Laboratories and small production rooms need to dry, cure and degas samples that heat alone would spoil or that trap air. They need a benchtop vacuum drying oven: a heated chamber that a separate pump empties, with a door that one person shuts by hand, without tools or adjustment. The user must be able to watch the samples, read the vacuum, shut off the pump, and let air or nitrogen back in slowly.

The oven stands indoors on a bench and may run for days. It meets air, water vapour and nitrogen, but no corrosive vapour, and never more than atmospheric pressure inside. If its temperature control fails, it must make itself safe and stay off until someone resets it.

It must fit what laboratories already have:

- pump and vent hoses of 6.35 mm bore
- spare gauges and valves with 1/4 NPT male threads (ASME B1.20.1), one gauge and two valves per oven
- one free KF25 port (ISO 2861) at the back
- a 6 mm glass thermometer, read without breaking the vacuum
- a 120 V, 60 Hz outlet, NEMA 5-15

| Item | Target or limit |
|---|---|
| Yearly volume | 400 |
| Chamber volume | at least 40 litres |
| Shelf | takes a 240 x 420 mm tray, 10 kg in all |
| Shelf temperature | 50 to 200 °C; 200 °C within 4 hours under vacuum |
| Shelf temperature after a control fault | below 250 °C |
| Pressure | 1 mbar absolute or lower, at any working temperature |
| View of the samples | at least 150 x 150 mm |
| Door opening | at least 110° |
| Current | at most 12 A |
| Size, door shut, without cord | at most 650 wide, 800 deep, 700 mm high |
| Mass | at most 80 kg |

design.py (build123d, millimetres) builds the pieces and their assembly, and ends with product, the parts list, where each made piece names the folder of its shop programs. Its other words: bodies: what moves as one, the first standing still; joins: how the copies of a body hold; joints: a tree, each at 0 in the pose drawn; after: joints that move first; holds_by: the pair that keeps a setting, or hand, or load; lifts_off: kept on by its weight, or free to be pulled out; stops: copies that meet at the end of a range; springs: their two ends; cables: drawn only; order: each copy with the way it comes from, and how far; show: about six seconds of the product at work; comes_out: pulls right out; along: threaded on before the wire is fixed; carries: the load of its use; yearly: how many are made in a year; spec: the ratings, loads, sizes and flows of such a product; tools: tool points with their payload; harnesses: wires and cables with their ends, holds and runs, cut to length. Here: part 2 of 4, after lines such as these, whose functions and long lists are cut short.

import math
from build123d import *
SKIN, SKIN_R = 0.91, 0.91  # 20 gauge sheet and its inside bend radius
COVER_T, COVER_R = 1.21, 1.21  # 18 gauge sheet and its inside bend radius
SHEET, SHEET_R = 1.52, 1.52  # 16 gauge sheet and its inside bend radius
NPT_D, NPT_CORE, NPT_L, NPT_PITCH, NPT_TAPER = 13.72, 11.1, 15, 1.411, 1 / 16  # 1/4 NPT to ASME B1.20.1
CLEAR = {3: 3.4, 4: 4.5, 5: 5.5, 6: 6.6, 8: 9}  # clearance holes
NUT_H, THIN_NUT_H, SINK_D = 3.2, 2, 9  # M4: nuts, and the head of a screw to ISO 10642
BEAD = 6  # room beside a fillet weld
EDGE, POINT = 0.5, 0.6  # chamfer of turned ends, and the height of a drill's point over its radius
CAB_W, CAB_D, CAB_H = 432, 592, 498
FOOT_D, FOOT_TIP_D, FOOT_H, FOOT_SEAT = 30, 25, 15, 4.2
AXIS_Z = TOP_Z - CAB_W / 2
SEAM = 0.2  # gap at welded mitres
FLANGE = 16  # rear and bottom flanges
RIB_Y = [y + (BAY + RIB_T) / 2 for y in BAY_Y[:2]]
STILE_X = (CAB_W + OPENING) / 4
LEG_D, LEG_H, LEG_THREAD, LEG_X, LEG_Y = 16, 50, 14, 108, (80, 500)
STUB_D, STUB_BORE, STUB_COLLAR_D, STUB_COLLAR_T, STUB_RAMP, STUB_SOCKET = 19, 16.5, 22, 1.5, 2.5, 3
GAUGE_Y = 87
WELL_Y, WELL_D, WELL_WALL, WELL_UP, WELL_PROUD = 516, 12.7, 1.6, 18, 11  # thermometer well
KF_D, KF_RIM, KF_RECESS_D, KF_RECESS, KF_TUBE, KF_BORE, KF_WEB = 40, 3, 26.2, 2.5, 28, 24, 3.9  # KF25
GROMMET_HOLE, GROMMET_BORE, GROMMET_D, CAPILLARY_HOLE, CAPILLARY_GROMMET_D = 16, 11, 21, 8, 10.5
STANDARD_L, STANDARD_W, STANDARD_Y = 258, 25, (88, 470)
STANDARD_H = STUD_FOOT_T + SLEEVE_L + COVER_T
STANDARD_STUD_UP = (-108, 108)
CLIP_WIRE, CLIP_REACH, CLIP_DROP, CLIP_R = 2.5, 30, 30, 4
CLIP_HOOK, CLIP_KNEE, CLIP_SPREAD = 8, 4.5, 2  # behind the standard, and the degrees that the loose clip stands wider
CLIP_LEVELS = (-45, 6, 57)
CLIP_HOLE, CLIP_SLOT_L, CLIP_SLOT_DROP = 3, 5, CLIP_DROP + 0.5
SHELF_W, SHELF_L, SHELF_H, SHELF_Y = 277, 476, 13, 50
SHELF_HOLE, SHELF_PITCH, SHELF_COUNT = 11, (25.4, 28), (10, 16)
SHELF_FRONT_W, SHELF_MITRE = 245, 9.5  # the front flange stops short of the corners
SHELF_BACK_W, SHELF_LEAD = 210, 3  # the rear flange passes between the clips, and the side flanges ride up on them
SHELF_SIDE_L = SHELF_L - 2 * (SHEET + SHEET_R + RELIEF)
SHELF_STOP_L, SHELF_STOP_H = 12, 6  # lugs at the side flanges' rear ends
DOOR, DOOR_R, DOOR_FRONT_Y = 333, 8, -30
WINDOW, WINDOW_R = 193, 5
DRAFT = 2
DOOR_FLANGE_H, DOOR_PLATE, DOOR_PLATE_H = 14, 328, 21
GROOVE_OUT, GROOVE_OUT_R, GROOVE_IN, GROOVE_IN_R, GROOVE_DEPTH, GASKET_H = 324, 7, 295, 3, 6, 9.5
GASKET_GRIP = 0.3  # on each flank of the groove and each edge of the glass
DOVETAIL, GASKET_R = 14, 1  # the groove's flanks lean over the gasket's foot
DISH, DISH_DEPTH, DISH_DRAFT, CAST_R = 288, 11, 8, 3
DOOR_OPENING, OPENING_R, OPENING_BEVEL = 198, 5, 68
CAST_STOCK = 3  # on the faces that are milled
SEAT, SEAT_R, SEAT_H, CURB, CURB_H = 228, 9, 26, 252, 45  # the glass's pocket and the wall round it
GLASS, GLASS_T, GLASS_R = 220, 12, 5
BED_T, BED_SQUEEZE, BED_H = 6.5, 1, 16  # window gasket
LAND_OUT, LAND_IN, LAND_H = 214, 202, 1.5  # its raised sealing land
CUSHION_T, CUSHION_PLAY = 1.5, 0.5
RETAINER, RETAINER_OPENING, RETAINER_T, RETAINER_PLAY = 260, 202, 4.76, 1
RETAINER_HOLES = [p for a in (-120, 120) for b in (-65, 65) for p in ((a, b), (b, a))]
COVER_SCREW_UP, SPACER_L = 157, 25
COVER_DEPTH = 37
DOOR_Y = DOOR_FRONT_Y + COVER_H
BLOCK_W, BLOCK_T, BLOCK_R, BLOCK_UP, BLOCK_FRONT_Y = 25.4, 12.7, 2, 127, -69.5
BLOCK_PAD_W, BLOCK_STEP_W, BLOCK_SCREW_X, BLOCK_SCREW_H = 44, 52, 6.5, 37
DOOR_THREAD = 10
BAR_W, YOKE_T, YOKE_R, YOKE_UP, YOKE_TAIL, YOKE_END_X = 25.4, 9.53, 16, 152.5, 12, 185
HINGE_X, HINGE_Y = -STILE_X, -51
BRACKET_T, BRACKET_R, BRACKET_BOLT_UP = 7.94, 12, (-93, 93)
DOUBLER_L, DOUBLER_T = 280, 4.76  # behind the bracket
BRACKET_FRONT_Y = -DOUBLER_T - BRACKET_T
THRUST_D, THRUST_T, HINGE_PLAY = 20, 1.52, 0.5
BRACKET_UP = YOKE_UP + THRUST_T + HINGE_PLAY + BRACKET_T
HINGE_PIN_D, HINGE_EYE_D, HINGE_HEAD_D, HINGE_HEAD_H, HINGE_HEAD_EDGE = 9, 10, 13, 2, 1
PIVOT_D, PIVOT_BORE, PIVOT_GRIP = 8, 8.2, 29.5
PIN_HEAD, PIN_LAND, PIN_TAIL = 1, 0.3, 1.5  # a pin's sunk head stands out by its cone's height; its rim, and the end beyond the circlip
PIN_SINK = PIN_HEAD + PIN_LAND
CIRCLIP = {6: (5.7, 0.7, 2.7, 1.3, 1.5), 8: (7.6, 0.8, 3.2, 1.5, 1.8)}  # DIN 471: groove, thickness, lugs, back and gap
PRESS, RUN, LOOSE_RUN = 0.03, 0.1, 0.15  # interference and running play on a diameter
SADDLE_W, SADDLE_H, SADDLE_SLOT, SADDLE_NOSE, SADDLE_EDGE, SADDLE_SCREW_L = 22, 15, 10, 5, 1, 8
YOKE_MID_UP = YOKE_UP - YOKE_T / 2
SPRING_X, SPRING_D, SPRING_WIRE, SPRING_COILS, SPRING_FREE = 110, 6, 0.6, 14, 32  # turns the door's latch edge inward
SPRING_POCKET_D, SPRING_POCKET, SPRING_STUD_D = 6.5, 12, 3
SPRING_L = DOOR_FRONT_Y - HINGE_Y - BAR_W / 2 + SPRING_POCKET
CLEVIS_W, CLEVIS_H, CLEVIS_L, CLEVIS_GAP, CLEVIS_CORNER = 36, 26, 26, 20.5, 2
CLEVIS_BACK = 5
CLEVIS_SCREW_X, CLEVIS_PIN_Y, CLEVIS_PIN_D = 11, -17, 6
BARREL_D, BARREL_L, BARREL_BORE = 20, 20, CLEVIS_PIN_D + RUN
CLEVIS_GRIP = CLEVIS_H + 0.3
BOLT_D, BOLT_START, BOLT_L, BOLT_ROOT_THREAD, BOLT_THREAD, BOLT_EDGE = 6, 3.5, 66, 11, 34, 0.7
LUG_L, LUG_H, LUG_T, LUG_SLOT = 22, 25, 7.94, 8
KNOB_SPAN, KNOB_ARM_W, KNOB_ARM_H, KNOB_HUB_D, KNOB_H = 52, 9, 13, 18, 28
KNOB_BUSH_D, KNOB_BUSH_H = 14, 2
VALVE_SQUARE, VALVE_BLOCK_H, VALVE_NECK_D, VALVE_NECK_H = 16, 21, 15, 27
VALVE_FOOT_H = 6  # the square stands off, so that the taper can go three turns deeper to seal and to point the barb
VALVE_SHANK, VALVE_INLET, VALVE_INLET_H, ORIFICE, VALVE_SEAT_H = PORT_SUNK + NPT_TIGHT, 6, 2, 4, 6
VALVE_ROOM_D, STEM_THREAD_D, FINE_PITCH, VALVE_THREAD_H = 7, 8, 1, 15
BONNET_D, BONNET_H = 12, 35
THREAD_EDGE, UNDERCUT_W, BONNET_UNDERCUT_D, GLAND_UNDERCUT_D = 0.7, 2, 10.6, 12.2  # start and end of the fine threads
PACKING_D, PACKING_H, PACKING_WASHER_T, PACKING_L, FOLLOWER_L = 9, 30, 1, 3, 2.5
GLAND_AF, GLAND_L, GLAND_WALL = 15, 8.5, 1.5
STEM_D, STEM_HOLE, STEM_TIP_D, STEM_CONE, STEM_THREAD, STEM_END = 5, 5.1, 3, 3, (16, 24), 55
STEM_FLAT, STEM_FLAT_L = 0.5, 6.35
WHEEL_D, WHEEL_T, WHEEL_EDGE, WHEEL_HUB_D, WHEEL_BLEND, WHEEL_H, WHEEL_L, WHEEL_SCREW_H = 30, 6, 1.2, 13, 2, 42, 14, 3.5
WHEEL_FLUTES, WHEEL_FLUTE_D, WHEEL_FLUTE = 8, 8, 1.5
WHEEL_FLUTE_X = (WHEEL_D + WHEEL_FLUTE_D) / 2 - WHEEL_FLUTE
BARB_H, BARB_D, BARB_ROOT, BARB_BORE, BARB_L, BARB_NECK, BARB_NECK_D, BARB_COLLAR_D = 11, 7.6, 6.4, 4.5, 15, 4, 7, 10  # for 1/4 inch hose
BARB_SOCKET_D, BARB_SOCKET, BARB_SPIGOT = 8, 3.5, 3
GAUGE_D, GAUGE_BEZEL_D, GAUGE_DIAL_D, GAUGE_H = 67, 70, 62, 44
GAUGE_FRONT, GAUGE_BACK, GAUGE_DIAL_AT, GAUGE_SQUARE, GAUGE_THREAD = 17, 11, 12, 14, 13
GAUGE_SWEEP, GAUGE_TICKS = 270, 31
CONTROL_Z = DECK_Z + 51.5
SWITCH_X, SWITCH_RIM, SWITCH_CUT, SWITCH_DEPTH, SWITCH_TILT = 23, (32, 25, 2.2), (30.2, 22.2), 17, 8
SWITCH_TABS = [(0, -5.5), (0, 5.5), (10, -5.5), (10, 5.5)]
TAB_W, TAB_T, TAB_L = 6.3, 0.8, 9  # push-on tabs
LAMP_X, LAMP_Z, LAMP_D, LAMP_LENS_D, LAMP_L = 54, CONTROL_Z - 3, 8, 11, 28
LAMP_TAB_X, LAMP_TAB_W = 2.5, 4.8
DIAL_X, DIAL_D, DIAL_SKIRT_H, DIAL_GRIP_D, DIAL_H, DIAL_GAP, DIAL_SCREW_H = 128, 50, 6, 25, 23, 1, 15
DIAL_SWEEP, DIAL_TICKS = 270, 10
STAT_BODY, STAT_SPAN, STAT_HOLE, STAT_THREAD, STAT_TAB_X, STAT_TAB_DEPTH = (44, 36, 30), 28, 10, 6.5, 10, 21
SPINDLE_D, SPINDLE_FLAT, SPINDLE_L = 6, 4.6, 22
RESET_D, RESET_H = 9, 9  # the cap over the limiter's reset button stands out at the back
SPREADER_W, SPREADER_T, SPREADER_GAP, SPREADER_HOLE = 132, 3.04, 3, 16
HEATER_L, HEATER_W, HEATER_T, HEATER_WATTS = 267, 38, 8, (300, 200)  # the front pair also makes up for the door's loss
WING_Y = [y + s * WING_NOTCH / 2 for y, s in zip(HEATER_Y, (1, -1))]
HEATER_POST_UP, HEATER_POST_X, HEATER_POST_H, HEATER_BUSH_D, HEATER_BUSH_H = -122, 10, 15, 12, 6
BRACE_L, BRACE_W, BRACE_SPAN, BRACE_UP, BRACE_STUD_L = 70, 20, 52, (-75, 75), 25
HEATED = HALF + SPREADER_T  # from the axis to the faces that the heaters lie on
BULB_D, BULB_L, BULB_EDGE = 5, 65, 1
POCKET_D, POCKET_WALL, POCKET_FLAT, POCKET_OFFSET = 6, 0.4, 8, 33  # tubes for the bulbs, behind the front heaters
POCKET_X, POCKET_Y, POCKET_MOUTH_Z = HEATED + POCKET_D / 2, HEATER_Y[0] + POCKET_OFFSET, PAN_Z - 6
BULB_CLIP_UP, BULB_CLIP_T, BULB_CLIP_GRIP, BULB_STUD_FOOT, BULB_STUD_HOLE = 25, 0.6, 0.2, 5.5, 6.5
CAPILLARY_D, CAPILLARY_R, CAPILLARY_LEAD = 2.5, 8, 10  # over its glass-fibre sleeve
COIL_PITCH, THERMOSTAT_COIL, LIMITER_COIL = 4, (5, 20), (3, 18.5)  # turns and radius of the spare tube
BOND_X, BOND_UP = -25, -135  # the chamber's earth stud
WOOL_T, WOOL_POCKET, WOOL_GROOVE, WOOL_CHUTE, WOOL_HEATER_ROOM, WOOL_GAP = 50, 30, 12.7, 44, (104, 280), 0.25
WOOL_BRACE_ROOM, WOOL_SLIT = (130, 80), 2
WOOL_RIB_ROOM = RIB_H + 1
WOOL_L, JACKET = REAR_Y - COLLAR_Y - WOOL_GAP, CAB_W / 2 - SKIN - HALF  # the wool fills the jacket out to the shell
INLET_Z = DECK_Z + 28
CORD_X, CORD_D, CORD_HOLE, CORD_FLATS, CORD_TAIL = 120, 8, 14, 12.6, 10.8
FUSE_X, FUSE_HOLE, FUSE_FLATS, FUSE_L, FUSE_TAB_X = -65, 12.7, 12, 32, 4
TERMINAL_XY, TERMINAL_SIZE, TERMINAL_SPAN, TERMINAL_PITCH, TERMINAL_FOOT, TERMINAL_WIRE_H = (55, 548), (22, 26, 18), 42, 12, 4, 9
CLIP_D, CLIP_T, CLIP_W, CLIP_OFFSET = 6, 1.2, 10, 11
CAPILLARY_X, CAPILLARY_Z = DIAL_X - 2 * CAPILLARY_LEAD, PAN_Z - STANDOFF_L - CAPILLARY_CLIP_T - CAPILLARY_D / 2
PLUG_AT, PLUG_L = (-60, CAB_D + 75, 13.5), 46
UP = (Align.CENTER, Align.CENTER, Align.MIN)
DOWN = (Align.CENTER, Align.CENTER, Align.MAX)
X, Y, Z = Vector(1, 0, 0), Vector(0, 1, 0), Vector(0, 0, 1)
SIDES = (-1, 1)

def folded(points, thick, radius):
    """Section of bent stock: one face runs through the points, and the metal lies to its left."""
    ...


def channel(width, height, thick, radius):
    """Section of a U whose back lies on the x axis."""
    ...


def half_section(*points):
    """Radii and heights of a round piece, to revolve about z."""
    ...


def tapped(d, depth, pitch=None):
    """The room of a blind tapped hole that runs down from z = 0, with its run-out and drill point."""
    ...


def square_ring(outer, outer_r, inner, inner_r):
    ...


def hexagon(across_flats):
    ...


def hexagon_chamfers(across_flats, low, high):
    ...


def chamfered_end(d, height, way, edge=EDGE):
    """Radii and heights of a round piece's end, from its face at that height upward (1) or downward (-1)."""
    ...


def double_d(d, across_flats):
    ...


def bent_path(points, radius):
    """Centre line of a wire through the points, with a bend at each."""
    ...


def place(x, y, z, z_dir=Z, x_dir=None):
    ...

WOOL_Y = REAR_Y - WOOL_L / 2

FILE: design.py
def level_slab(reach, holes):
    """For the roof or the floor, on the spreaders' wings: y runs to the back."""
    with BuildPart() as slab:
        Box(2 * HEATED, WOOL_L, reach - SPREADER_T, align=UP)
        with Locations(*[(0, y - WOOL_Y) for y in RIB_Y]):
            Box(2 * HEATED, WOOL_GROOVE, WOOL_RIB_ROOM - SPREADER_T, align=UP, mode=Mode.SUBTRACT)
        with Locations(*[(0, y - WOOL_Y) for y in WING_Y]):
            Box(*WOOL_BRACE_ROOM, BRACE_STUD_L - SPREADER_T + WOOL_GAP, align=UP, mode=Mode.SUBTRACT)
        for x, y, d in holes:
            with Locations((x, y - WOOL_Y)):
                Hole(d / 2 + BEAD + WOOL_GAP)
    return slab.part


def make_top_insulation():
    return level_slab(JACKET, [(0, GAUGE_Y, STUB_COLLAR_D), (0, WELL_Y, WELL_D)])


def make_bottom_insulation():
    return level_slab(WOOL_T, [(s * LEG_X, y, LEG_D) for y in LEG_Y for s in SIDES])


def make_rear_insulation():
    half = CAB_W / 2 - FLANGE - 1
    with BuildPart() as slab:
        Box(2 * half, 2 * half, WOOL_T, align=UP)
        with BuildSketch():  # room for the earth stud and its wire
            with Locations((-BOND_X, -half)):
                RectangleRounded(WOOL_CHUTE, 2 * (half + BOND_UP) + WOOL_CHUTE, WOOL_GROOVE)
        extrude(amount=WOOL_T / 2, mode=Mode.SUBTRACT)
        Hole(KF_D / 2 + WOOL_GAP)
    return slab.part


# Shelf

def make_shelf_standard():
    """Channel that stands on its legs against the wall. Origin: the middle of its face, y up."""
    with BuildPart() as standard:
        extrude(Rot(-90, 0, 0) * channel(STANDARD_W, STANDARD_H, COVER_T, COVER_R), STANDARD_L / 2, both=True)
        with BuildSketch():
            with Locations(*[(0, up) for up in STANDARD_STUD_UP]):
                Circle(CLEAR[4] / 2)
            with Locations(*[(0, up + (CLIP_HOLE - CLIP_WIRE) / 2) for up in CLIP_LEVELS]):
                Circle(CLIP_HOLE / 2)
            with Locations(*[(0, up - CLIP_SLOT_DROP) for up in CLIP_LEVELS]):
                SlotOverall(CLIP_SLOT_L, CLIP_HOLE, rotation=90)
        extrude(amount=-COVER_T, mode=Mode.SUBTRACT)
    return standard.part


CLIP_BACK = -COVER_T / 2 - CLIP_R
CLIP_CORNERS = [Vector(0, up, out) for up, out in ((CLIP_HOOK, CLIP_BACK), (0, CLIP_BACK), (0, CLIP_REACH), (-CLIP_DROP - CLIP_KNEE, -CLIP_KNEE), (-CLIP_DROP, -2 * CLIP_KNEE))]


def make_shelf_clip():
    """Bracket of hard-drawn wire: its upper end hooks behind the standard, and the knee of its brace snaps down behind the slot's lower edge. Origin: the arm in its hole."""
    path = bent_path(CLIP_CORNERS, CLIP_R)
    with BuildPart() as clip:
        with BuildSketch(Plane(path @ 0, z_dir=path % 0)):
            Circle(CLIP_WIRE / 2)
        sweep(path=path)
    return clip.part


def make_shelf():
    """Perforated tray with four flanges turned down; it slides on those at the sides.
    Their lugs ride in over the clips and catch behind the rear pair, so it comes out only when lifted. Origin: the middle of its top."""
    end, low = SHELF_SIDE_L / 2, -SHELF_H - SHELF_STOP_H
    flanges = [(0, SHELF_W, SHELF_SIDE_L, SHELF_LEAD), (90, SHELF_L, SHELF_BACK_W, SHELF_MITRE),
               (180, SHELF_W, SHELF_SIDE_L, SHELF_LEAD), (270, SHELF_L, SHELF_FRONT_W, SHELF_MITRE)]
    with BuildPart() as shelf:
        for turn, across, length, mitre in flanges:
            with BuildPart(mode=Mode.PRIVATE) as flange:
                extrude(Plane.XZ * folded([(across / 2, -SHELF_H), (across / 2, 0), (0, 0)], SHEET, SHEET_R), length / 2, both=True)
                chamfer(flange.edges().filter_by(Axis.X).group_by(Axis.Z)[0], mitre)
            add(flange.part, rotation=(0, 0, turn))
        with BuildSketch(Plane.YZ.offset(-SHELF_W / 2), Plane.YZ.offset(SHELF_W / 2 - SHEET)):
            Polygon((end, SHELF_LEAD - SHELF_H), (end - SHELF_STOP_L, SHELF_LEAD - SHELF_H), (end - SHELF_STOP_L, low), (end - SHELF_LEAD - SHELF_STOP_H, low), align=None)
        extrude(amount=SHEET)
        with BuildSketch():
            with GridLocations(*SHELF_PITCH, *SHELF_COUNT):
                Circle(SHELF_HOLE / 2)
        extrude(amount=-SHEET, mode=Mode.SUBTRACT)
    return shelf.part


# Door

def door_casting():
    """Sand casting, parted on top of its flange, with its machining stock."""
    parting, plate, seat = (Plane.XY.offset(h) for h in (DOOR_FLANGE_H, DOOR_PLATE_H, SEAT_H + CAST_STOCK))
    with BuildPart() as casting:
        with BuildSketch(parting):
            RectangleRounded(DOOR, DOOR, DOOR_R)
        extrude(amount=-DOOR_FLANGE_H - CAST_STOCK, taper=DRAFT / 2)
        with BuildSketch(parting) as outline:
            RectangleRounded(DOOR_PLATE, DOOR_PLATE, DOOR_R)
        extrude(amount=DOOR_PLATE_H - DOOR_FLANGE_H, taper=DRAFT)
        with BuildSketch(Plane.XZ) as step:  # steps that the blocks and the cover's spacers stand on
            with Locations((0, DOOR_PLATE_H)):
                Rectangle(2 * BLOCK_STEP_W, CAST_R, align=(Align.CENTER, Align.MAX))
                Trapezoid(BLOCK_STEP_W, SEAT_H + CAST_STOCK - DOOR_PLATE_H, 30, align=(Align.CENTER, Align.MIN))
            fillet(step.vertices().sort_by(Axis.X)[2:-2], 2 * CAST_R)
        steps = extrude(amount=DOOR / 2, both=True, mode=Mode.PRIVATE)
        add(steps & extrude(outline.sketch, CURB_H, taper=DRAFT, mode=Mode.PRIVATE))
        with BuildSketch(plate) as curb:  # with pads for the pivot blocks
            Rectangle(CURB, CURB)
            with PolarLocations(CURB / 2, 2, 90):
                Trapezoid(BLOCK_PAD_W, BLOCK_UP + CAST_STOCK + 1 - CURB / 2, 45, rotation=-90, align=(Align.CENTER, Align.MIN))
            fillet(curb.vertices().sort_by_distance((0, 0, 0))[:-4], 2 * CAST_R)
            fillet(curb.vertices().sort_by_distance((0, 0, 0))[-4:], 2 * SEAT_R)
        extrude(amount=CURB_H + CAST_STOCK - DOOR_PLATE_H, taper=DRAFT)
        fillet(casting.edges().sort_by_distance(plate.origin + X * CURB / 2)[0], CAST_R)  # all round the curb's foot
        with BuildSketch(Plane.XY.offset(-CAST_STOCK)):
            RectangleRounded(DISH, DISH, 2 * CAST_R)
        extrude(amount=CAST_STOCK + DISH_DEPTH, taper=DISH_DRAFT, mode=Mode.SUBTRACT)
        with BuildSketch(seat):
            RectangleRounded(SEAT - 2 * CAST_STOCK - 1, SEAT - 2 * CAST_STOCK - 1, SEAT_R)
        extrude(amount=CURB_H, taper=-DRAFT, mode=Mode.SUBTRACT)
        fillet(casting.faces().filter_by(Plane.XY).sort_by_distance(seat.origin)[0].edges(), CAST_R)
        fillet(casting.faces().filter_by(Plane.XY).sort_by(Axis.Z)[1].edges(), CAST_R)
        with BuildSketch(parting) as opening:  # the window, bevelled toward the chamber
            RectangleRounded(DOOR_OPENING - 1.5 * CAST_STOCK, DOOR_OPENING - 1.5 * CAST_STOCK, CAST_R)
        extrude(amount=DISH_DEPTH - DOOR_FLANGE_H, taper=-OPENING_BEVEL, mode=Mode.SUBTRACT)
        extrude(opening.sketch, CURB_H, taper=-DRAFT, mode=Mode.SUBTRACT)
    return casting.part


BLOCK_SEAT_W, BLOCK_SEAT_L = BLOCK_STEP_W + BLOCK_T, DOOR / 2 - BLOCK_UP
DOOR_M4_HOLES = [*[(x, y, CURB_H) for x, y in RETAINER_HOLES], *[(0, s * COVER_SCREW_UP, SEAT_H) for s in SIDES]]


def dovetail(grip=0):
    """The gasket's groove from its mouth on z = 0 up to its floor, wider by the grip on each flank."""
    with BuildPart() as groove:
        with BuildSketch():
            RectangleRounded(GROOVE_OUT + 2 * grip, GROOVE_OUT + 2 * grip, GROOVE_OUT_R + grip)
        extrude(amount=GROOVE_DEPTH, taper=-DOVETAIL)
        with BuildSketch():
            RectangleRounded(GROOVE_IN - 2 * grip, GROOVE_IN - 2 * grip, GROOVE_IN_R - grip)
        extrude(amount=GROOVE_DEPTH, taper=DOVETAIL, mode=Mode.SUBTRACT)
    return groove.part


def make_door_frame():
    """Origin: the middle of the face toward the chamber."""
    with BuildPart() as frame:
        add(door_casting())
        split(bisect_by=Plane.XY)
        split(bisect_by=Plane.XY.offset(CURB_H), keep=Keep.BOTTOM)
        with BuildSketch(Plane.XY.offset(SEAT_H)):  # the glass's pocket and the blocks' seats
            RectangleRounded(SEAT, SEAT, SEAT_R)
            with GridLocations(0, DOOR - BLOCK_SEAT_L, 1, 2):
                Rectangle(BLOCK_SEAT_W, BLOCK_SEAT_L)
        extrude(amount=CURB_H, mode=Mode.SUBTRACT)
        with BuildSketch():
            RectangleRounded(DOOR_OPENING, DOOR_OPENING, OPENING_R)
        extrude(amount=SEAT_H, mode=Mode.SUBTRACT)
        add(dovetail(), mode=Mode.SUBTRACT)
        with Locations(*DOOR_M4_HOLES):
            add(tapped(4, DOOR_THREAD), mode=Mode.SUBTRACT)
        with BuildSketch(Plane.XZ):
            with Locations(*[(s * BLOCK_SCREW_X, BLOCK_SCREW_H) for s in SIDES]):
                Circle(2.5)  # M5
        extrude(amount=BLOCK_UP, both=True, mode=Mode.SUBTRACT)
    return frame.part


CUSHION_RING = (SEAT - CUSHION_PLAY, SEAT_R, RETAINER_OPENING, CAST_R)


def make_door_gasket():
    """Moulded in 60 Shore A, with a dovetail foot; the air's load presses the rim 18 % into it. Origin as for the frame."""
    with BuildPart() as gasket:
        add(dovetail(GASKET_GRIP))
        extrude(gasket.faces().sort_by(Axis.Z)[0], GASKET_H - GROOVE_DEPTH, dir=-Z)
        fillet(gasket.edges().group_by(Axis.Z)[0], GASKET_R)
    return gasket.part


def make_window_gasket():
    """40 Shore A, stretched over the pane. The retainer squeezes the narrow land; under vacuum the air presses the glass down on the whole bed."""
    with BuildPart() as gasket:
        extrude(square_ring(SEAT, SEAT_R, WINDOW, CAST_R), BED_H)
        with BuildSketch(Plane.XY.offset(BED_T - LAND_H)):
            RectangleRounded(GLASS - 2 * GASKET_GRIP, GLASS - 2 * GASKET_GRIP, GLASS_R - GASKET_GRIP)
        extrude(amount=BED_H, mode=Mode.SUBTRACT)
        extrude(square_ring(LAND_OUT, SEAT_R, LAND_IN, CAST_R), BED_T)
    return gasket.part


def make_window_glass():
    with BuildPart() as glass:
        with BuildSketch():
            RectangleRounded(GLASS, GLASS, GLASS_R)
        extrude(amount=GLASS_T)
    return glass.part


def make_glass_cushion():
    with BuildPart() as cushion:
        extrude(square_ring(*CUSHION_RING), CUSHION_T)
    return cushion.part


def make_glass_retainer():
    with BuildPart() as retainer:
        with BuildSketch():
            add(square_ring(RETAINER, 2 * SEAT_R, RETAINER_OPENING, CAST_R))
            with GridLocations(0, 2 * BLOCK_UP + BLOCK_T, 1, 2):  # notches for the pivot blocks
                RectangleRounded(BLOCK_W + 2 * RETAINER_PLAY, BLOCK_T + 2 * RETAINER_PLAY, RETAINER_PLAY, mode=Mode.SUBTRACT)
        extrude(amount=RETAINER_T)
        with Locations(*[(x, y, RETAINER_T) for x, y in RETAINER_HOLES]):
            CounterSinkHole(CLEAR[4] / 2, SINK_D / 2, counter_sink_angle=90)
    return retainer.part


def make_door_cover():
    """Folded pan with welded corners. Origin: the middle of its face."""
    bend = COVER_T + COVER_R
    with BuildPart() as sides:
        extrude(Rot(-90, 0, 0) * channel(DOOR, COVER_DEPTH, COVER_T, COVER_R), DOOR / 2 - COVER_T - SEAM, both=True)
        with GridLocations(0, DOOR, 1, 2):
            Box(DOOR, 2 * (bend + SEAM), 2 * bend, mode=Mode.SUBTRACT)
    with BuildPart() as cover:
        add(sides.part)
        add(sides.part, rotation=(0, 0, 90))
        with BuildSketch():
            RectangleRounded(WINDOW, WINDOW, WINDOW_R)
            with GridLocations(0, 2 * BLOCK_UP + BLOCK_T, 1, 2):
                RectangleRounded(BLOCK_W + 1, BLOCK_T + 1, 0.5)
            with GridLocations(0, 2 * COVER_SCREW_UP, 1, 2):
                Circle(CLEAR[4] / 2)
            with Locations((SPRING_X, YOKE_MID_UP)):
                Circle(SPRING_STUD_D / 2)
        extrude(amount=-COVER_T, mode=Mode.SUBTRACT)
    return cover.part


BLOCK_NOSE, BLOCK_HEEL = BLOCK_FRONT_Y - HINGE_Y, DOOR_Y - SEAT_H - HINGE_Y
BLOCK_HOLES = [(s * BLOCK_SCREW_X, DOOR_Y - BLOCK_SCREW_H - HINGE_Y) for s in SIDES]


def make_pivot_block():
    """Turns on its pin. Origin: the pivot's axis on the lower face; y runs toward the door."""
    with BuildPart() as block:
        with Locations((0, (BLOCK_NOSE + BLOCK_HEEL) / 2)):
            Box(BLOCK_W, BLOCK_HEEL - BLOCK_NOSE, BLOCK_T, align=UP)
        fillet(block.edges().filter_by(Axis.Z).group_by(Axis.Y)[0], BLOCK_R)
        with Locations((0, 0, BLOCK_T)):
            CounterSinkHole((PIVOT_D + RUN) / 2, PIVOT_D / 2 + PIN_SINK, counter_sink_angle=90)
        with Locations(*BLOCK_HOLES):
            Hole(CLEAR[5] / 2)
    return block.part


def pin_profile(d, grip):
    """From the tip to the head's face on z = 0."""
    return [*chamfered_end(d, -grip - CIRCLIP[d][1] - RUN - PIN_TAIL, 1), (d / 2, -PIN_SINK), (d / 2 + PIN_HEAD, -PIN_LAND), (d / 2 + PIN_HEAD, 0)]


def headed_pin(d, grip):
    """Hangs by its sunk head; a circlip underneath keeps it from riding up."""
    groove, thick, *_ = CIRCLIP[d]
    profile = pin_profile(d, grip)
    with BuildPart() as pin:
        revolve(half_section((0, profile[0][1]), *profile, (0, 0)))
        with Locations((0, 0, -grip - thick - RUN)):
            add(washer(groove, 2 * d, thick + RUN), mode=Mode.SUBTRACT)
    return pin.part


def make_pivot_pin():
    return headed_pin(PIVOT_D, PIVOT_GRIP)


# Yoke and hinge

def make_yoke():
    """Flat bar bent to a U. Origin: the middle of the hinge's axis."""
    end = YOKE_END_X - HINGE_X
    section = folded([(-YOKE_TAIL, -YOKE_UP), (end, -YOKE_UP), (end, YOKE_UP), (-YOKE_TAIL, YOKE_UP)], YOKE_T, YOKE_R)
    with BuildPart() as yoke:
        extrude(Plane.XZ * section, BAR_W / 2, both=True)
        Hole(HINGE_PIN_D / 2)
        with Locations((-HINGE_X, 0)):
            Hole(PIVOT_BORE / 2)
        with Locations(place(SPRING_X - HINGE_X, BAR_W / 2 - SPRING_POCKET, YOKE_MID_UP, -Y)):
            Cylinder(SPRING_POCKET_D / 2, SPRING_POCKET, align=DOWN, mode=Mode.SUBTRACT)
            Cone(SPRING_POCKET_D / 2, 0, POINT * SPRING_POCKET_D / 2, align=UP, mode=Mode.SUBTRACT)
    return yoke.part


def make_door_spring():
    """As fitted. It keeps the open door's hinge edge back, so that the gasket meets the rim's face and can't hook inside it."""
    height = SPRING_L - SPRING_WIRE
    coil = Helix(height / SPRING_COILS, height, (SPRING_D - SPRING_WIRE) / 2, center=(0, 0, SPRING_WIRE / 2))
    with BuildPart() as spring:
        with BuildSketch(Plane(coil @ 0, z_dir=coil % 0)):
            Circle(SPRING_WIRE / 2)
        sweep(path=coil, is_frenet=True)
    return spring.part


def make_yoke_lug():
    """Fork that the swing bolt drops into. Origin: the bolt's axis."""
    with BuildPart() as lug:
        with BuildSketch() as outline:
            with Locations((YOKE_END_X - STILE_X + LUG_L / 2, 0)):
                Rectangle(LUG_L, LUG_H)
            fillet(outline.vertices().group_by(Axis.X)[-1], 6)
            with Locations((LUG_L - BOLT_D / 2 - RUN, 0)):
                SlotOverall(2 * LUG_L, LUG_SLOT, mode=Mode.SUBTRACT)
        extrude(amount=LUG_T)
    return lug.part


def make_pivot_saddle():
    """Straddles the yoke's arm. Its screw bears on the arm and draws the door's pin tight in it."""
    with BuildPart() as saddle:
        with Locations((0, -SADDLE_NOSE / 2)):
            Box(SADDLE_W, BAR_W + SADDLE_NOSE, SADDLE_H)
        chamfer(saddle.edges().filter_by(Axis.X).group_by(Axis.Y)[0], SADDLE_EDGE)
        Box(SADDLE_W, BAR_W, SADDLE_SLOT, mode=Mode.SUBTRACT)
        with Locations((0, 0, SADDLE_H / 2)):
            CounterSinkHole(PIVOT_BORE / 2, PIVOT_D / 2 + PIN_SINK, counter_sink_angle=90)
        with BuildSketch(Plane.XZ):
            Circle(2)  # M4
        extrude(amount=BAR_W, mode=Mode.SUBTRACT)
    return saddle.part


def make_hinge_bracket():
    """Flat bar with two ears; the play of its bolts sets the lug level with the clamp. Origin: on the cabinet, behind its middle."""
    tip = HINGE_Y - BAR_W / 2
    section = folded([(tip, -BRACKET_UP), (-DOUBLER_T, -BRACKET_UP), (-DOUBLER_T, BRACKET_UP), (tip, BRACKET_UP)], BRACKET_T, BRACKET_R)
    with BuildPart() as bracket:
        extrude(Plane.YZ * section, BAR_W / 2, both=True)
        with Locations((0, HINGE_Y)):
            Hole(HINGE_EYE_D / 2)
        with BuildSketch(Plane.XZ):
            with Locations(*[(0, up) for up in BRACKET_BOLT_UP]):
                Circle(CLEAR[8] / 2)
        extrude(amount=-BRACKET_FRONT_Y, mode=Mode.SUBTRACT)
    return bracket.part


def make_bracket_doubler():
    """Stitch-welded to the bracket on both edges in turn, and dressed flush: the clamp's pull bends the two as one bar."""
    with BuildPart() as doubler:
        Box(BAR_W, DOUBLER_L, DOUBLER_T, align=UP)
        with Locations(*[(0, up) for up in BRACKET_BOLT_UP]):
            Hole(CLEAR[8] / 2)
    return doubler.part


JOURNAL_L = BRACKET_UP - YOKE_UP + HINGE_PLAY
HINGE_PIN_SHANK = [*chamfered_end(HINGE_PIN_D + PRESS, -YOKE_T, 1), ((HINGE_PIN_D + PRESS) / 2, 0),
                   ((HINGE_EYE_D - LOOSE_RUN) / 2, 0), ((HINGE_EYE_D - LOOSE_RUN) / 2, JOURNAL_L), (HINGE_HEAD_D / 2, JOURNAL_L)]


def make_hinge_pin():
    """Its journal runs in the bracket's ear, its knurled end is pressed into the yoke. Origin: the shoulder between them."""
    with BuildPart() as pin:
        revolve(half_section((0, -YOKE_T), *HINGE_PIN_SHANK, (0, JOURNAL_L)))
        with Locations((0, 0, JOURNAL_L)):
            Cylinder(HINGE_HEAD_D / 2, HINGE_HEAD_H, align=UP)
        chamfer(pin.edges().group_by(Axis.Z)[-1], HINGE_HEAD_EDGE)
    return pin.part


def make_thrust_washer():
    return washer(HINGE_EYE_D + RUN, THRUST_D, THRUST_T)


# Clamp

def make_clevis():
    """Milled from bar, with a thick back for the bolt's pull. Origin: the middle of the face that lies on the cabinet, y up."""
    with BuildPart() as clevis:
        Box(CLEVIS_W, CLEVIS_H, CLEVIS_L, align=UP)
        fillet(clevis.edges().filter_by(Axis.Y).group_by(Axis.Z)[-1], CLEVIS_CORNER)
        with Locations((0, 0, CLEVIS_BACK)):
            Box(CLEVIS_W, CLEVIS_GAP, CLEVIS_L, align=UP, mode=Mode.SUBTRACT)
        with GridLocations(2 * CLEVIS_SCREW_X, 0, 2, 1):
            Hole(CLEAR[5] / 2)
        with Locations(Location((0, CLEVIS_H / 2, -CLEVIS_PIN_Y), (-90, 0, 0))):
            CounterSinkHole(BARREL_BORE / 2, CLEVIS_PIN_D / 2 + PIN_SINK, counter_sink_angle=90)
    return clevis.part


def make_clevis_pin():
    return headed_pin(CLEVIS_PIN_D, CLEVIS_GRIP)


def make_swing_barrel():
    """Turns on the clevis's pin."""
    with BuildPart() as barrel:
        Cylinder(BARREL_D / 2, BARREL_L)
        chamfer(barrel.edges().filter_by(GeomType.CIRCLE), EDGE)
        Hole(BARREL_BORE / 2)
        with BuildSketch(Plane.XZ):
            Circle(BOLT_D / 2)  # M6
        extrude(amount=BARREL_D, mode=Mode.SUBTRACT)
    return barrel.part


def make_swing_bolt():
    """Stud with M6 at both ends."""
    with BuildPart() as bolt:
        Cylinder(BOLT_D / 2, BOLT_L, align=UP)
        chamfer(bolt.edges().filter_by(GeomType.CIRCLE), BOLT_EDGE)
    return bolt.part


def make_clamp_knob():
    with BuildPart() as knob:
        with BuildSketch(Plane.XY.offset(KNOB_H)) as cross:
            SlotOverall(KNOB_SPAN, KNOB_ARM_W)
            SlotOverall(KNOB_SPAN, KNOB_ARM_W, rotation=90)
            fillet(cross.vertices().sort_by_distance((0, 0, 0))[:4], 8)
        extrude(amount=-KNOB_ARM_H)
        fillet(knob.edges().filter_by(Axis.Z, reverse=True), 2)
        with Locations((0, 0, KNOB_BUSH_H)):
            Cylinder(KNOB_HUB_D / 2, KNOB_H - KNOB_ARM_H / 2 - KNOB_BUSH_H, align=UP)
            Cylinder(KNOB_BUSH_D / 2, KNOB_BUSH_H, align=DOWN)  # the bush stands proud of the hub
        Hole(BOLT_D / 2)
    return knob.part


# Needle valves

VALVE_SHANK_PROFILE = [*chamfered_end(NPT_D, -VALVE_SHANK, 1, 1), (NPT_D / 2, VALVE_FOOT_H)]
BONNET_PROFILE = [*chamfered_end(BONNET_D, BONNET_H, -1, THREAD_EDGE), (BONNET_D / 2, VALVE_NECK_H), (VALVE_NECK_D / 2, VALVE_NECK_H), (VALVE_NECK_D / 2, VALVE_BLOCK_H)]


def make_valve_body():
    """Angle pattern, with a 1/4 NPT shank; the side port looks along +x. Origin: the cabinet's outer face."""
    with BuildPart() as body:
        with Locations((0, 0, VALVE_FOOT_H)):
            Box(VALVE_SQUARE, VALVE_SQUARE, VALVE_BLOCK_H - VALVE_FOOT_H, align=UP)
        revolve(half_section((0, -VALVE_SHANK), *VALVE_SHANK_PROFILE, *BONNET_PROFILE[::-1], (0, BONNET_H)))
        with Locations((0, 0, VALVE_NECK_H)):
            add(washer(BONNET_UNDERCUT_D, VALVE_NECK_D, UNDERCUT_W), mode=Mode.SUBTRACT)
        with Locations((0, 0, VALVE_INLET_H)):
            Cylinder(VALVE_INLET / 2, VALVE_SHANK + VALVE_INLET_H, align=DOWN, mode=Mode.SUBTRACT)
            Cone(VALVE_INLET / 2, 0, POINT * VALVE_INLET / 2, align=UP, mode=Mode.SUBTRACT)
        Hole(ORIFICE / 2)
        with Locations((0, 0, BONNET_H)):
            for d, floor in ((VALVE_ROOM_D, VALVE_SEAT_H), (STEM_THREAD_D, VALVE_THREAD_H), (PACKING_D, PACKING_H)):
                Hole(d / 2, BONNET_H - floor)
        with Locations(Location((VALVE_SQUARE / 2, 0, BARB_H), (0, 90, 0))):
            CounterBoreHole(BARB_BORE / 2, BARB_SOCKET_D / 2, BARB_SOCKET, VALVE_SQUARE / 2)
    return body.part


STEM_TIP = VALVE_SEAT_H - STEM_CONE * (ORIFICE - STEM_TIP_D) / (STEM_D - STEM_TIP_D)
STEM_NEEDLE = [(STEM_TIP_D / 2, STEM_TIP), (STEM_D / 2, STEM_TIP + STEM_CONE), (STEM_D / 2, STEM_THREAD[0]), *chamfered_end(STEM_THREAD_D, STEM_THREAD[0], 1, THREAD_EDGE)]
STEM_SHANK = [*chamfered_end(STEM_D, STEM_END, -1), (STEM_D / 2, STEM_THREAD[1]), *chamfered_end(STEM_THREAD_D, STEM_THREAD[1], -1, THREAD_EDGE)]


def make_valve_stem():
    """Drawn shut, its cone on the seat's edge. Origin as for the body."""
    with BuildPart() as stem:
        revolve(half_section((0, STEM_TIP), *STEM_NEEDLE, *STEM_SHANK[::-1], (0, STEM_END)))
        with Locations((0, STEM_FLAT - STEM_D, WHEEL_H + WHEEL_SCREW_H)):
            Box(STEM_D, STEM_D, STEM_FLAT_L, mode=Mode.SUBTRACT)
    return stem.part


def make_packing_washer():
    """Keeps the packing out of the stem's thread, and stops the stem when the valve is wide open."""
    return washer(STEM_HOLE, PACKING_D - RUN, PACKING_WASHER_T)


def make_valve_packing():
    """As squeezed between washer and follower, tight on stem and bore."""
    return washer(STEM_D, PACKING_D, PACKING_L)


def make_gland_follower():
    """Stands proud of the bonnet, so that the nut can take up the packing's wear."""
    return washer(STEM_HOLE, PACKING_D - RUN, FOLLOWER_L)


def make_gland_nut():
    """Origin: the face that presses the follower."""
    with BuildPart() as nut:
        extrude(Pos(0, 0, GLAND_WALL) * hexagon(GLAND_AF), -GLAND_L)
        add(hexagon_chamfers(GLAND_AF, GLAND_WALL - GLAND_L, GLAND_WALL), mode=Mode.INTERSECT)
        Cylinder(BONNET_D / 2, GLAND_L, align=DOWN, mode=Mode.SUBTRACT)
        Cylinder(GLAND_UNDERCUT_D / 2, UNDERCUT_W, align=DOWN, mode=Mode.SUBTRACT)
        Hole(CLEAR[STEM_D] / 2)
    return nut.part


WHEEL_BACK = [*chamfered_end(WHEEL_HUB_D, 0, 1), (WHEEL_HUB_D / 2, WHEEL_L - WHEEL_T - WHEEL_BLEND), (WHEEL_HUB_D / 2 + 2 * WHEEL_BLEND, WHEEL_L - WHEEL_T),
              *chamfered_end(WHEEL_D, WHEEL_L - WHEEL_T, 1, WHEEL_EDGE)]

def make_valve_wheel():
    with BuildPart() as wheel:
        revolve(half_section((0, 0), *WHEEL_BACK, *chamfered_end(WHEEL_D, WHEEL_L, -1, WHEEL_EDGE)[::-1], (0, WHEEL_L)))
        with PolarLocations(WHEEL_FLUTE_X, WHEEL_FLUTES):
            Hole(WHEEL_FLUTE_D / 2)
        Hole(STEM_HOLE / 2)
        with BuildSketch(Plane.XZ):
            with Locations((0, WHEEL_SCREW_H)):
                Circle(1.5)  # M3
        extrude(amount=WHEEL_HUB_D, mode=Mode.SUBTRACT)
    return wheel.part


BARB_TEETH = [p for k in range(3) for p in ((BARB_D / 2, BARB_NECK + k * BARB_L / 3), (BARB_ROOT / 2, BARB_NECK + (k + 1) * BARB_L / 3))]
BARB_FOOT = [((BARB_SOCKET_D - RUN) / 2, -BARB_SPIGOT), ((BARB_SOCKET_D - RUN) / 2, 0), (BARB_COLLAR_D / 2, 0), (BARB_COLLAR_D / 2, BARB_NECK / 2)]


def make_hose_barb():
    """For 1/4 inch vacuum hose; silver-brazed into the valve's side. Origin: its shoulder."""
    with BuildPart() as barb:
        revolve(half_section((0, -BARB_SPIGOT), *BARB_FOOT, (BARB_NECK_D / 2, BARB_NECK / 2), (BARB_NECK_D / 2, BARB_NECK), *BARB_TEETH, (0, BARB_NECK + BARB_L)))
        Hole(BARB_BORE / 2)
    return barb.part


# Vacuum gauge: its pieces have their origin in the middle of the dial's plane through the stem, z toward the user

def make_gauge_stem():
    with BuildPart() as stem:
        with Locations(Location((0, -GAUGE_H, 0), (-90, 0, 0))):
            Box(GAUGE_SQUARE, GAUGE_SQUARE, GAUGE_H / 2, align=UP)
            Cylinder(NPT_D / 2, GAUGE_THREAD, align=DOWN)  # 1/4 NPT
            Cylinder(1.5, 2 * GAUGE_THREAD, mode=Mode.SUBTRACT)
    return stem.part


def make_gauge_case():
    r, bezel, window = GAUGE_D / 2, GAUGE_BEZEL_D / 2, GAUGE_DIAL_D / 2
    with BuildPart() as case:
        revolve(half_section((0, -GAUGE_BACK), (r, -GAUGE_BACK), (r, GAUGE_DIAL_AT), (bezel, GAUGE_DIAL_AT), (bezel, GAUGE_FRONT), (0, GAUGE_FRONT)))
        rims = case.edges().filter_by(GeomType.CIRCLE).sort_by(Axis.Z)
        fillet([rims[0], rims[-1]], 2)
        with Locations((0, 0, 1 - GAUGE_BACK)):
            Cylinder(window, GAUGE_D, align=UP, mode=Mode.SUBTRACT)
        with Locations((0, -r)):
            Box(GAUGE_SQUARE, GAUGE_SQUARE, GAUGE_SQUARE, mode=Mode.SUBTRACT)
    return case.part


def make_gauge_dial():
    with BuildPart() as dial:
        with Locations((0, 0, GAUGE_DIAL_AT)):
            Cylinder(GAUGE_DIAL_D / 2, 1, align=DOWN)
            with Locations((-4.5, -15), (4.5, -15)):
                Cylinder(1.5, 0.6, align=UP)  # the dial's screws
        Hole(1.05)
        with BuildSketch(Plane.XY.offset(GAUGE_DIAL_AT)):
            for count, length, width in ((GAUGE_TICKS, 3, 0.5), (GAUGE_TICKS // 5 + 1, 5.5, 0.9)):
                with PolarLocations(GAUGE_DIAL_D / 2 - 1.5 - length / 2, count, 90 - GAUGE_SWEEP / 2, GAUGE_SWEEP, endpoint=True):
                    Rectangle(length, width)
        extrude(amount=-0.5, mode=Mode.SUBTRACT)
    return dial.part


def make_gauge_lens():
    with BuildPart() as lens:
        with Locations((0, 0, GAUGE_FRONT - 0.5)):
            Cylinder(GAUGE_DIAL_D / 2, 1.2, align=DOWN)
    return lens.part


def make_gauge_pointer():
    with BuildPart() as pointer:
        with BuildSketch(Plane.XY.offset(GAUGE_DIAL_AT + 1)):
            Polygon((-14, -1.8), (0, -1.1), (27, -0.3), (27, 0.3), (0, 1.1), (-14, 1.8), align=None)
            Circle(3)
        extrude(amount=0.5)
        with Locations((0, 0, GAUGE_DIAL_AT - 0.5)):  # the arbor, with a collar on each side of the dial
            Cylinder(1, 3)
            with Locations((0, 0, -1.1), (0, 0, 1.1)):
                Cylinder(2, 1)
    return pointer.part


# Controls

def make_switch_housing():
    (length, width, rim), (cut_l, cut_w) = SWITCH_RIM, SWITCH_CUT
    panel, end = SKIN, cut_l / 2 - 0.2
    with BuildPart() as housing:
        Box(length, width, rim, align=UP)
        fillet(housing.edges().filter_by(Axis.Z), 1)
        chamfer(housing.faces().sort_by(Axis.Z)[-1].edges(), 0.5)
        Box(cut_l - 0.3, cut_w - 0.3, SWITCH_DEPTH, align=DOWN)
        with BuildSketch(Plane.XZ):  # snap wedges
            Polygon((end, -panel), (end, -11), (end + 0.75, -panel - 0.4), align=None)
            mirror(about=Plane.YZ)
        extrude(amount=5, both=True)
        with Locations((0, 0, -5.7)):
            Box(cut_l - 2.3, cut_w - 1.7, length, align=UP, mode=Mode.SUBTRACT)
        with Locations(Location((0, 0, rim / 2), (90, 0, 0))):
            Cylinder(0.65, cut_w - 0.8, mode=Mode.SUBTRACT)
        with Locations(*[(x, y, -SWITCH_DEPTH) for x, y in SWITCH_TABS]):
            Box(TAB_T, TAB_W, TAB_L, align=DOWN)
    return housing.part


def make_switch_rocker():
    """Origin: its pivot."""
    r, top = SWITCH_CUT[0] / 2 - 1.3, SWITCH_RIM[2] / 2 + 0.3
    rise = r * math.tan(math.radians(SWITCH_TILT))
    with BuildPart() as rocker:
        with BuildSketch(Plane.XZ):
            Circle(r)
            Polygon((0, top), (-r, top + rise), (-r, -2), (r, -2), (r, top + rise), align=None, mode=Mode.INTERSECT)
        extrude(amount=SWITCH_CUT[1] / 2 - 1, both=True)
        Cylinder(0.6, SWITCH_CUT[1] - 0.9, rotation=(90, 0, 0))
    return rocker.part


def make_heat_lamp():
    r, panel = (LAMP_D - RUN) / 2, SKIN
    with BuildPart() as lamp:
        revolve(half_section((0, -LAMP_L), (r, -LAMP_L), (r, -panel - 5), (r + 0.45, -panel - 0.3), (r, -panel), (r, 0), (LAMP_LENS_D / 2, 0), (LAMP_LENS_D / 2, 4), (0, 4)))
        fillet(lamp.edges().filter_by(GeomType.CIRCLE).sort_by(Axis.Z)[-1], 3)
        with Locations(*[(s * LAMP_TAB_X, 0, -LAMP_L) for s in SIDES]):
            Box(TAB_T, LAMP_TAB_W, TAB_L, align=DOWN)
    return lamp.part


def capillary_switch():
    """Body of thermostat and limiter. Origin: the face that lies behind the panel."""
    length, width, depth = STAT_BODY
    with BuildPart() as body:
        Box(length, width, depth - 3, align=DOWN)
        fillet(body.edges().filter_by(Axis.Z), 3)
        Cylinder(12, depth, align=DOWN)  # over the diaphragm
        with Locations(*[(s * STAT_TAB_X, -(width + TAB_L) / 2, -STAT_TAB_DEPTH) for s in SIDES]):
            Box(TAB_W, TAB_L, TAB_T)
        with GridLocations(STAT_SPAN, 0, 2, 1):
            Hole(2, STAT_THREAD)
    return body.part


def make_limiter():
    with BuildPart() as limiter:
        add(capillary_switch())
        Cylinder(RESET_D / 2, RESET_H, align=UP)
        fillet(limiter.edges().group_by(Axis.Z)[-1], 1)
    return limiter.part


def make_thermostat():
    with BuildPart() as body:
        add(capillary_switch())
        Hole((SPINDLE_D + RUN) / 2, 4.1)
        with Locations((0, 0, -3)):
            Cylinder(SPINDLE_D / 2 + 1.2, 2.2, mode=Mode.SUBTRACT)
    return body.part


def make_thermostat_spindle():
    with BuildPart() as spindle:
        with Locations((0, 0, -3)):
            Cylinder(SPINDLE_D / 2, SPINDLE_L + 3, align=UP)
            Cylinder(SPINDLE_D / 2 + 1, 2)
        with Locations((SPINDLE_FLAT, 0, SPINDLE_L)):
            Box(SPINDLE_D, SPINDLE_D, 12, align=DOWN, mode=Mode.SUBTRACT)
    return spindle.part


STAT_BACK = Vector(DIAL_X, SKIN + STAT_BODY[2], CONTROL_Z)
LIMITER_BACK = Vector(-DIAL_X, CAB_D - SHEET - STAT_BODY[2], INLET_Z)


def make_bulb():
    """It reads the hottest part of the wall: about 265 C for a shelf at 200 C, and 283 C at the most on full dial.
    The thermostat's lies on the right and the limiter's on the left, so that one still guards the wall if a heater fails."""
    with BuildPart() as bulb:
        Cylinder(BULB_D / 2, BULB_L)
        chamfer(bulb.edges().filter_by(GeomType.CIRCLE), BULB_EDGE)
    return bulb.part


def capillary(start, side, turns, radius):
    """As fitted in its sleeve: a coil of spare tube, then through a support, across to its clip and up the pocket. Origin: where it leaves its switch."""
    way, across = Y * side, Vector(-2 * math.pi * radius, COIL_PITCH).normalized() * side * CAPILLARY_LEAD
    lead = [start, *([start + way * CAPILLARY_LEAD] if side < 0 else [])]
    lead.append(Vector(start.X, lead[-1].Y, CAPILLARY_Z) + way * max(CAPILLARY_Z - start.Z, CAPILLARY_LEAD))
    coil = Plane(lead[-1] + across - Z * radius, x_dir=Z, z_dir=way).location * Edge.make_helix(COIL_PITCH, COIL_PITCH, radius, lefthand=True)
    end = lead[-1] + across + way * turns * COIL_PITCH
    tail = [end, end + across, *[(side * x, POCKET_Y, CAPILLARY_Z) for x in (CAPILLARY_X, POCKET_X)], (side * POCKET_X, POCKET_Y, AXIS_Z - BULB_L / 2)]
    path = Pos(-start) * Wire([*bent_path([*lead, lead[-1] + across], CAPILLARY_R).edges(), *[Pos(way * k * COIL_PITCH) * coil for k in range(turns)], *bent_path(tail, CAPILLARY_R).edges()])
    with BuildPart() as tube:
        with BuildSketch(Plane(path @ 0, z_dir=path % 0)):
            Circle(CAPILLARY_D / 2)
        sweep(path=path)
    return tube.part


def make_thermostat_capillary():
    return capillary(STAT_BACK, 1, *THERMOSTAT_COIL)


def make_limiter_capillary():
    return capillary(LIMITER_BACK, -1, *LIMITER_COIL)


def make_dial_knob():
    skirt, grip = DIAL_D / 2, DIAL_GRIP_D / 2
    with BuildPart() as knob:
        revolve(half_section((skirt - 5, 0), (skirt, 0), (skirt, DIAL_SKIRT_H - 2), (skirt - 1, DIAL_SKIRT_H - 1), (skirt - 7, DIAL_SKIRT_H - 1), (grip + 1, DIAL_SKIRT_H + 1),
                             (grip, DIAL_H - 1.5), (grip - 1.5, DIAL_H), (0, DIAL_H), (0, DIAL_H - 2), ((SPINDLE_D + RUN) / 2, DIAL_H - 2), ((SPINDLE_D + RUN) / 2, 3), (skirt - 5, 3)))
        with BuildSketch(Plane.XY.offset(DIAL_SKIRT_H - 1.5)):
            with PolarLocations(skirt - 4, DIAL_TICKS, 90 - DIAL_SWEEP / 2, DIAL_SWEEP, endpoint=True):
                Rectangle(4, 1)
        with BuildSketch(Plane.XY.offset(DIAL_SKIRT_H + 2)):
            with PolarLocations(grip + 2.4, 12, 15):
                Circle(3)  # flutes
        extrude(amount=DIAL_H, mode=Mode.SUBTRACT)
        with BuildSketch(Plane.XZ):
            with Locations((0, DIAL_SCREW_H)):
                Circle(2)  # M4
        extrude(amount=skirt, mode=Mode.SUBTRACT)
    return knob.part


# Heating and mains

def make_heater():
    """Strip heater with two M4 posts at its cold end. Origin: the middle of the face that lies on the spreader, y up."""
    with BuildPart() as heater:
        Box(HEATER_W, HEATER_L, HEATER_T, align=UP)
        fillet(heater.edges().filter_by(Axis.Y), 2)
        with Locations(*[(s * HEATER_POST_X, HEATER_POST_UP, HEATER_T) for s in SIDES]):
            Cylinder(2, HEATER_POST_H, align=UP)
    return heater.part


def make_heater_bush():
    """Ceramic: keeps a post's nuts off the sheath."""
    with BuildPart() as bush:
        Cylinder(HEATER_BUSH_D / 2, HEATER_BUSH_H, align=UP)
        chamfer(bush.edges().group_by(Axis.Z)[-1], 1)
        Hole(CLEAR[4] / 2)
    return bush.part


def make_bulb_clip():
    """One-sided tube clip, drawn free: it presses the pocket on the spreader. The pocket runs along y, the stud stands at +x."""
    with BuildPart() as clip:
        with BuildSketch(Plane.XZ):
            Rectangle(CLIP_OFFSET + 5, BULB_CLIP_T, align=(Align.MIN, Align.MIN))
            with Locations((0, -BULB_CLIP_GRIP)):
                SlotCenterToCenter(POCKET_D, POCKET_D + 2 * BULB_CLIP_T, rotation=90)
                SlotCenterToCenter(POCKET_D, POCKET_D, rotation=90, mode=Mode.SUBTRACT)
            Rectangle(POCKET_D, POCKET_D / 2, align=(Align.MAX, Align.CENTER), mode=Mode.SUBTRACT)
            Rectangle(2 * POCKET_D, 2 * POCKET_D, align=(Align.CENTER, Align.MAX), mode=Mode.SUBTRACT)
        extrude(amount=CLIP_W / 2, both=True)
        with Locations((CLIP_OFFSET, 0)):
            Hole(CLEAR[4] / 2)
    return clip.part


def make_terminal_block():
    length, width, height = TERMINAL_SIZE
    with BuildPart() as block:
        Box(length, width, height, align=UP)
        with BuildSketch():
            SlotCenterToCenter(TERMINAL_SPAN, 12, rotation=90)
        extrude(amount=TERMINAL_FOOT)
        with GridLocations(0, TERMINAL_SPAN, 1, 2):
            Hole(CLEAR[4] / 2)
        with Locations(*[Location((0, s * TERMINAL_PITCH / 2, TERMINAL_WIRE_H), (0, 90, 0)) for s in SIDES]):
            Hole(2)
        with Locations((0, 0, height)):
            with GridLocations(length / 2, TERMINAL_PITCH, 2, 2):
                Hole(3, 4)  # wells of the clamp screws
    return block.part


def make_fuse_holder():
    """Snaps into the base's rear flange; its cap takes the fuse from outside."""
    with BuildPart() as holder:
        extrude(double_d(FUSE_HOLE - 2 * RUN, FUSE_FLATS - 2 * RUN), -FUSE_L)
        with BuildSketch(Plane.XZ):
            Polygon((FUSE_HOLE / 2 - 1, -SHEET), (FUSE_HOLE / 2 - 1, -SHEET - 10), (FUSE_HOLE / 2 + 0.4, -SHEET - 0.1), align=None)
            mirror(about=Plane.YZ)
        extrude(amount=1.5, both=True)
        Cylinder(8.5, 3, align=UP)
        Cylinder(6.5, 11, align=UP)
        with Locations((0, 0, 11)):
            Box(9, 1.2, 3, mode=Mode.SUBTRACT)
        with Locations(*[(s * FUSE_TAB_X, 0, -FUSE_L) for s in SIDES]):
            Box(TAB_T, TAB_W, TAB_L, align=DOWN)
    return holder.part


def make_cord_bushing():
    r = CORD_HOLE / 2 - RUN
    with BuildPart() as bushing:
        revolve(half_section((0, -CORD_TAIL), (r - 0.8, -CORD_TAIL), (r + 0.6, -SHEET - RUN), (r, -SHEET - RUN), (r, 0), (0, 0)))
        Box(2 * CORD_HOLE, CORD_FLATS - 2 * RUN, 2 * CORD_TAIL, mode=Mode.INTERSECT)
        extrude(double_d(17, 15), 7.2)
        Hole(CORD_D / 2)
    return bushing.part


def make_plug_body():
    with BuildPart() as body:
        for height, width, depth, corner in ((0, 26, 27, 8), (5, 26, 27, 8), (26, 15, 13, 5)):
            with BuildSketch(Plane.XY.offset(height)):
                RectangleRounded(width, depth, corner)
        loft(ruled=True)
        Cylinder(CORD_D / 2 + 1, PLUG_L, align=UP)
        with Locations(*[(0, 0, PLUG_L - 4 * k) for k in range(5)]):
            Cylinder(CORD_D / 2 + 2, 2.4, align=DOWN)  # ribs of the bend relief
    return body.part


def make_plug_contacts():
    """NEMA 5-15P."""
    with BuildPart() as contacts:
        with Locations(*[(s * 6.35, 5.2) for s in SIDES]):
            Box(1.52, 6.35, 17.5, align=DOWN)
        with Locations((0, -6.7)):
            Cylinder(4.75 / 2, 20.6, align=DOWN)
    return contacts.part


def make_grommet(hole=GROMMET_HOLE, inside=GROMMET_BORE, outside=GROMMET_D, sheet=SHEET):
    bore, neck, brim, half = inside / 2, hole / 2, outside / 2, sheet / 2
    with BuildPart() as grommet:
        revolve(half_section((bore, -3), (brim - 1, -3), (brim, -half), (neck, -half), (neck, half), (brim, half), (brim - 1, 3), (bore, 3)))
    return grommet.part


def cable_clip(d, thick=CLIP_T):
    """P-clip: the wires run along y, the stud stands at +x."""
    with BuildPart() as clip:
        with BuildSketch(Plane.XZ):
            Rectangle(CLIP_OFFSET + 5, 2 * thick, align=(Align.MIN, Align.MIN))
            with Locations((0, d / 2 + thick)):
                Circle(d / 2 + thick)
                Circle(d / 2, mode=Mode.SUBTRACT)
        extrude(amount=CLIP_W / 2, both=True)
        with Locations((CLIP_OFFSET, 0)):
            Hole(CLEAR[4] / 2)
    return clip.part


def make_foot():
    with BuildPart() as foot:
        Cone(FOOT_TIP_D / 2, FOOT_D / 2, FOOT_H, align=UP)
        fillet(foot.edges().group_by(Axis.Z)[0], 1.5)
        Cylinder(5.5, FOOT_H - FOOT_SEAT, align=UP, mode=Mode.SUBTRACT)
        Hole(2.65)
    return foot.part


# Blanking set of the rear port, KF25: origin in the middle between the two sealing faces

def make_centring_ring():
    with BuildPart() as ring:
        Cylinder(KF_RECESS_D / 2 - RUN, 8)
        Cylinder(KF_TUBE / 2, KF_WEB)
        Hole(KF_BORE / 2)
    return ring.part


def make_centring_seal():
    with BuildPart() as seal:
        with BuildSketch(Plane.XZ):
            with Locations((KF_TUBE / 2 + 2.5, 0)):
                Circle(2.5)
        revolve(axis=Axis.Z)
    return seal.part
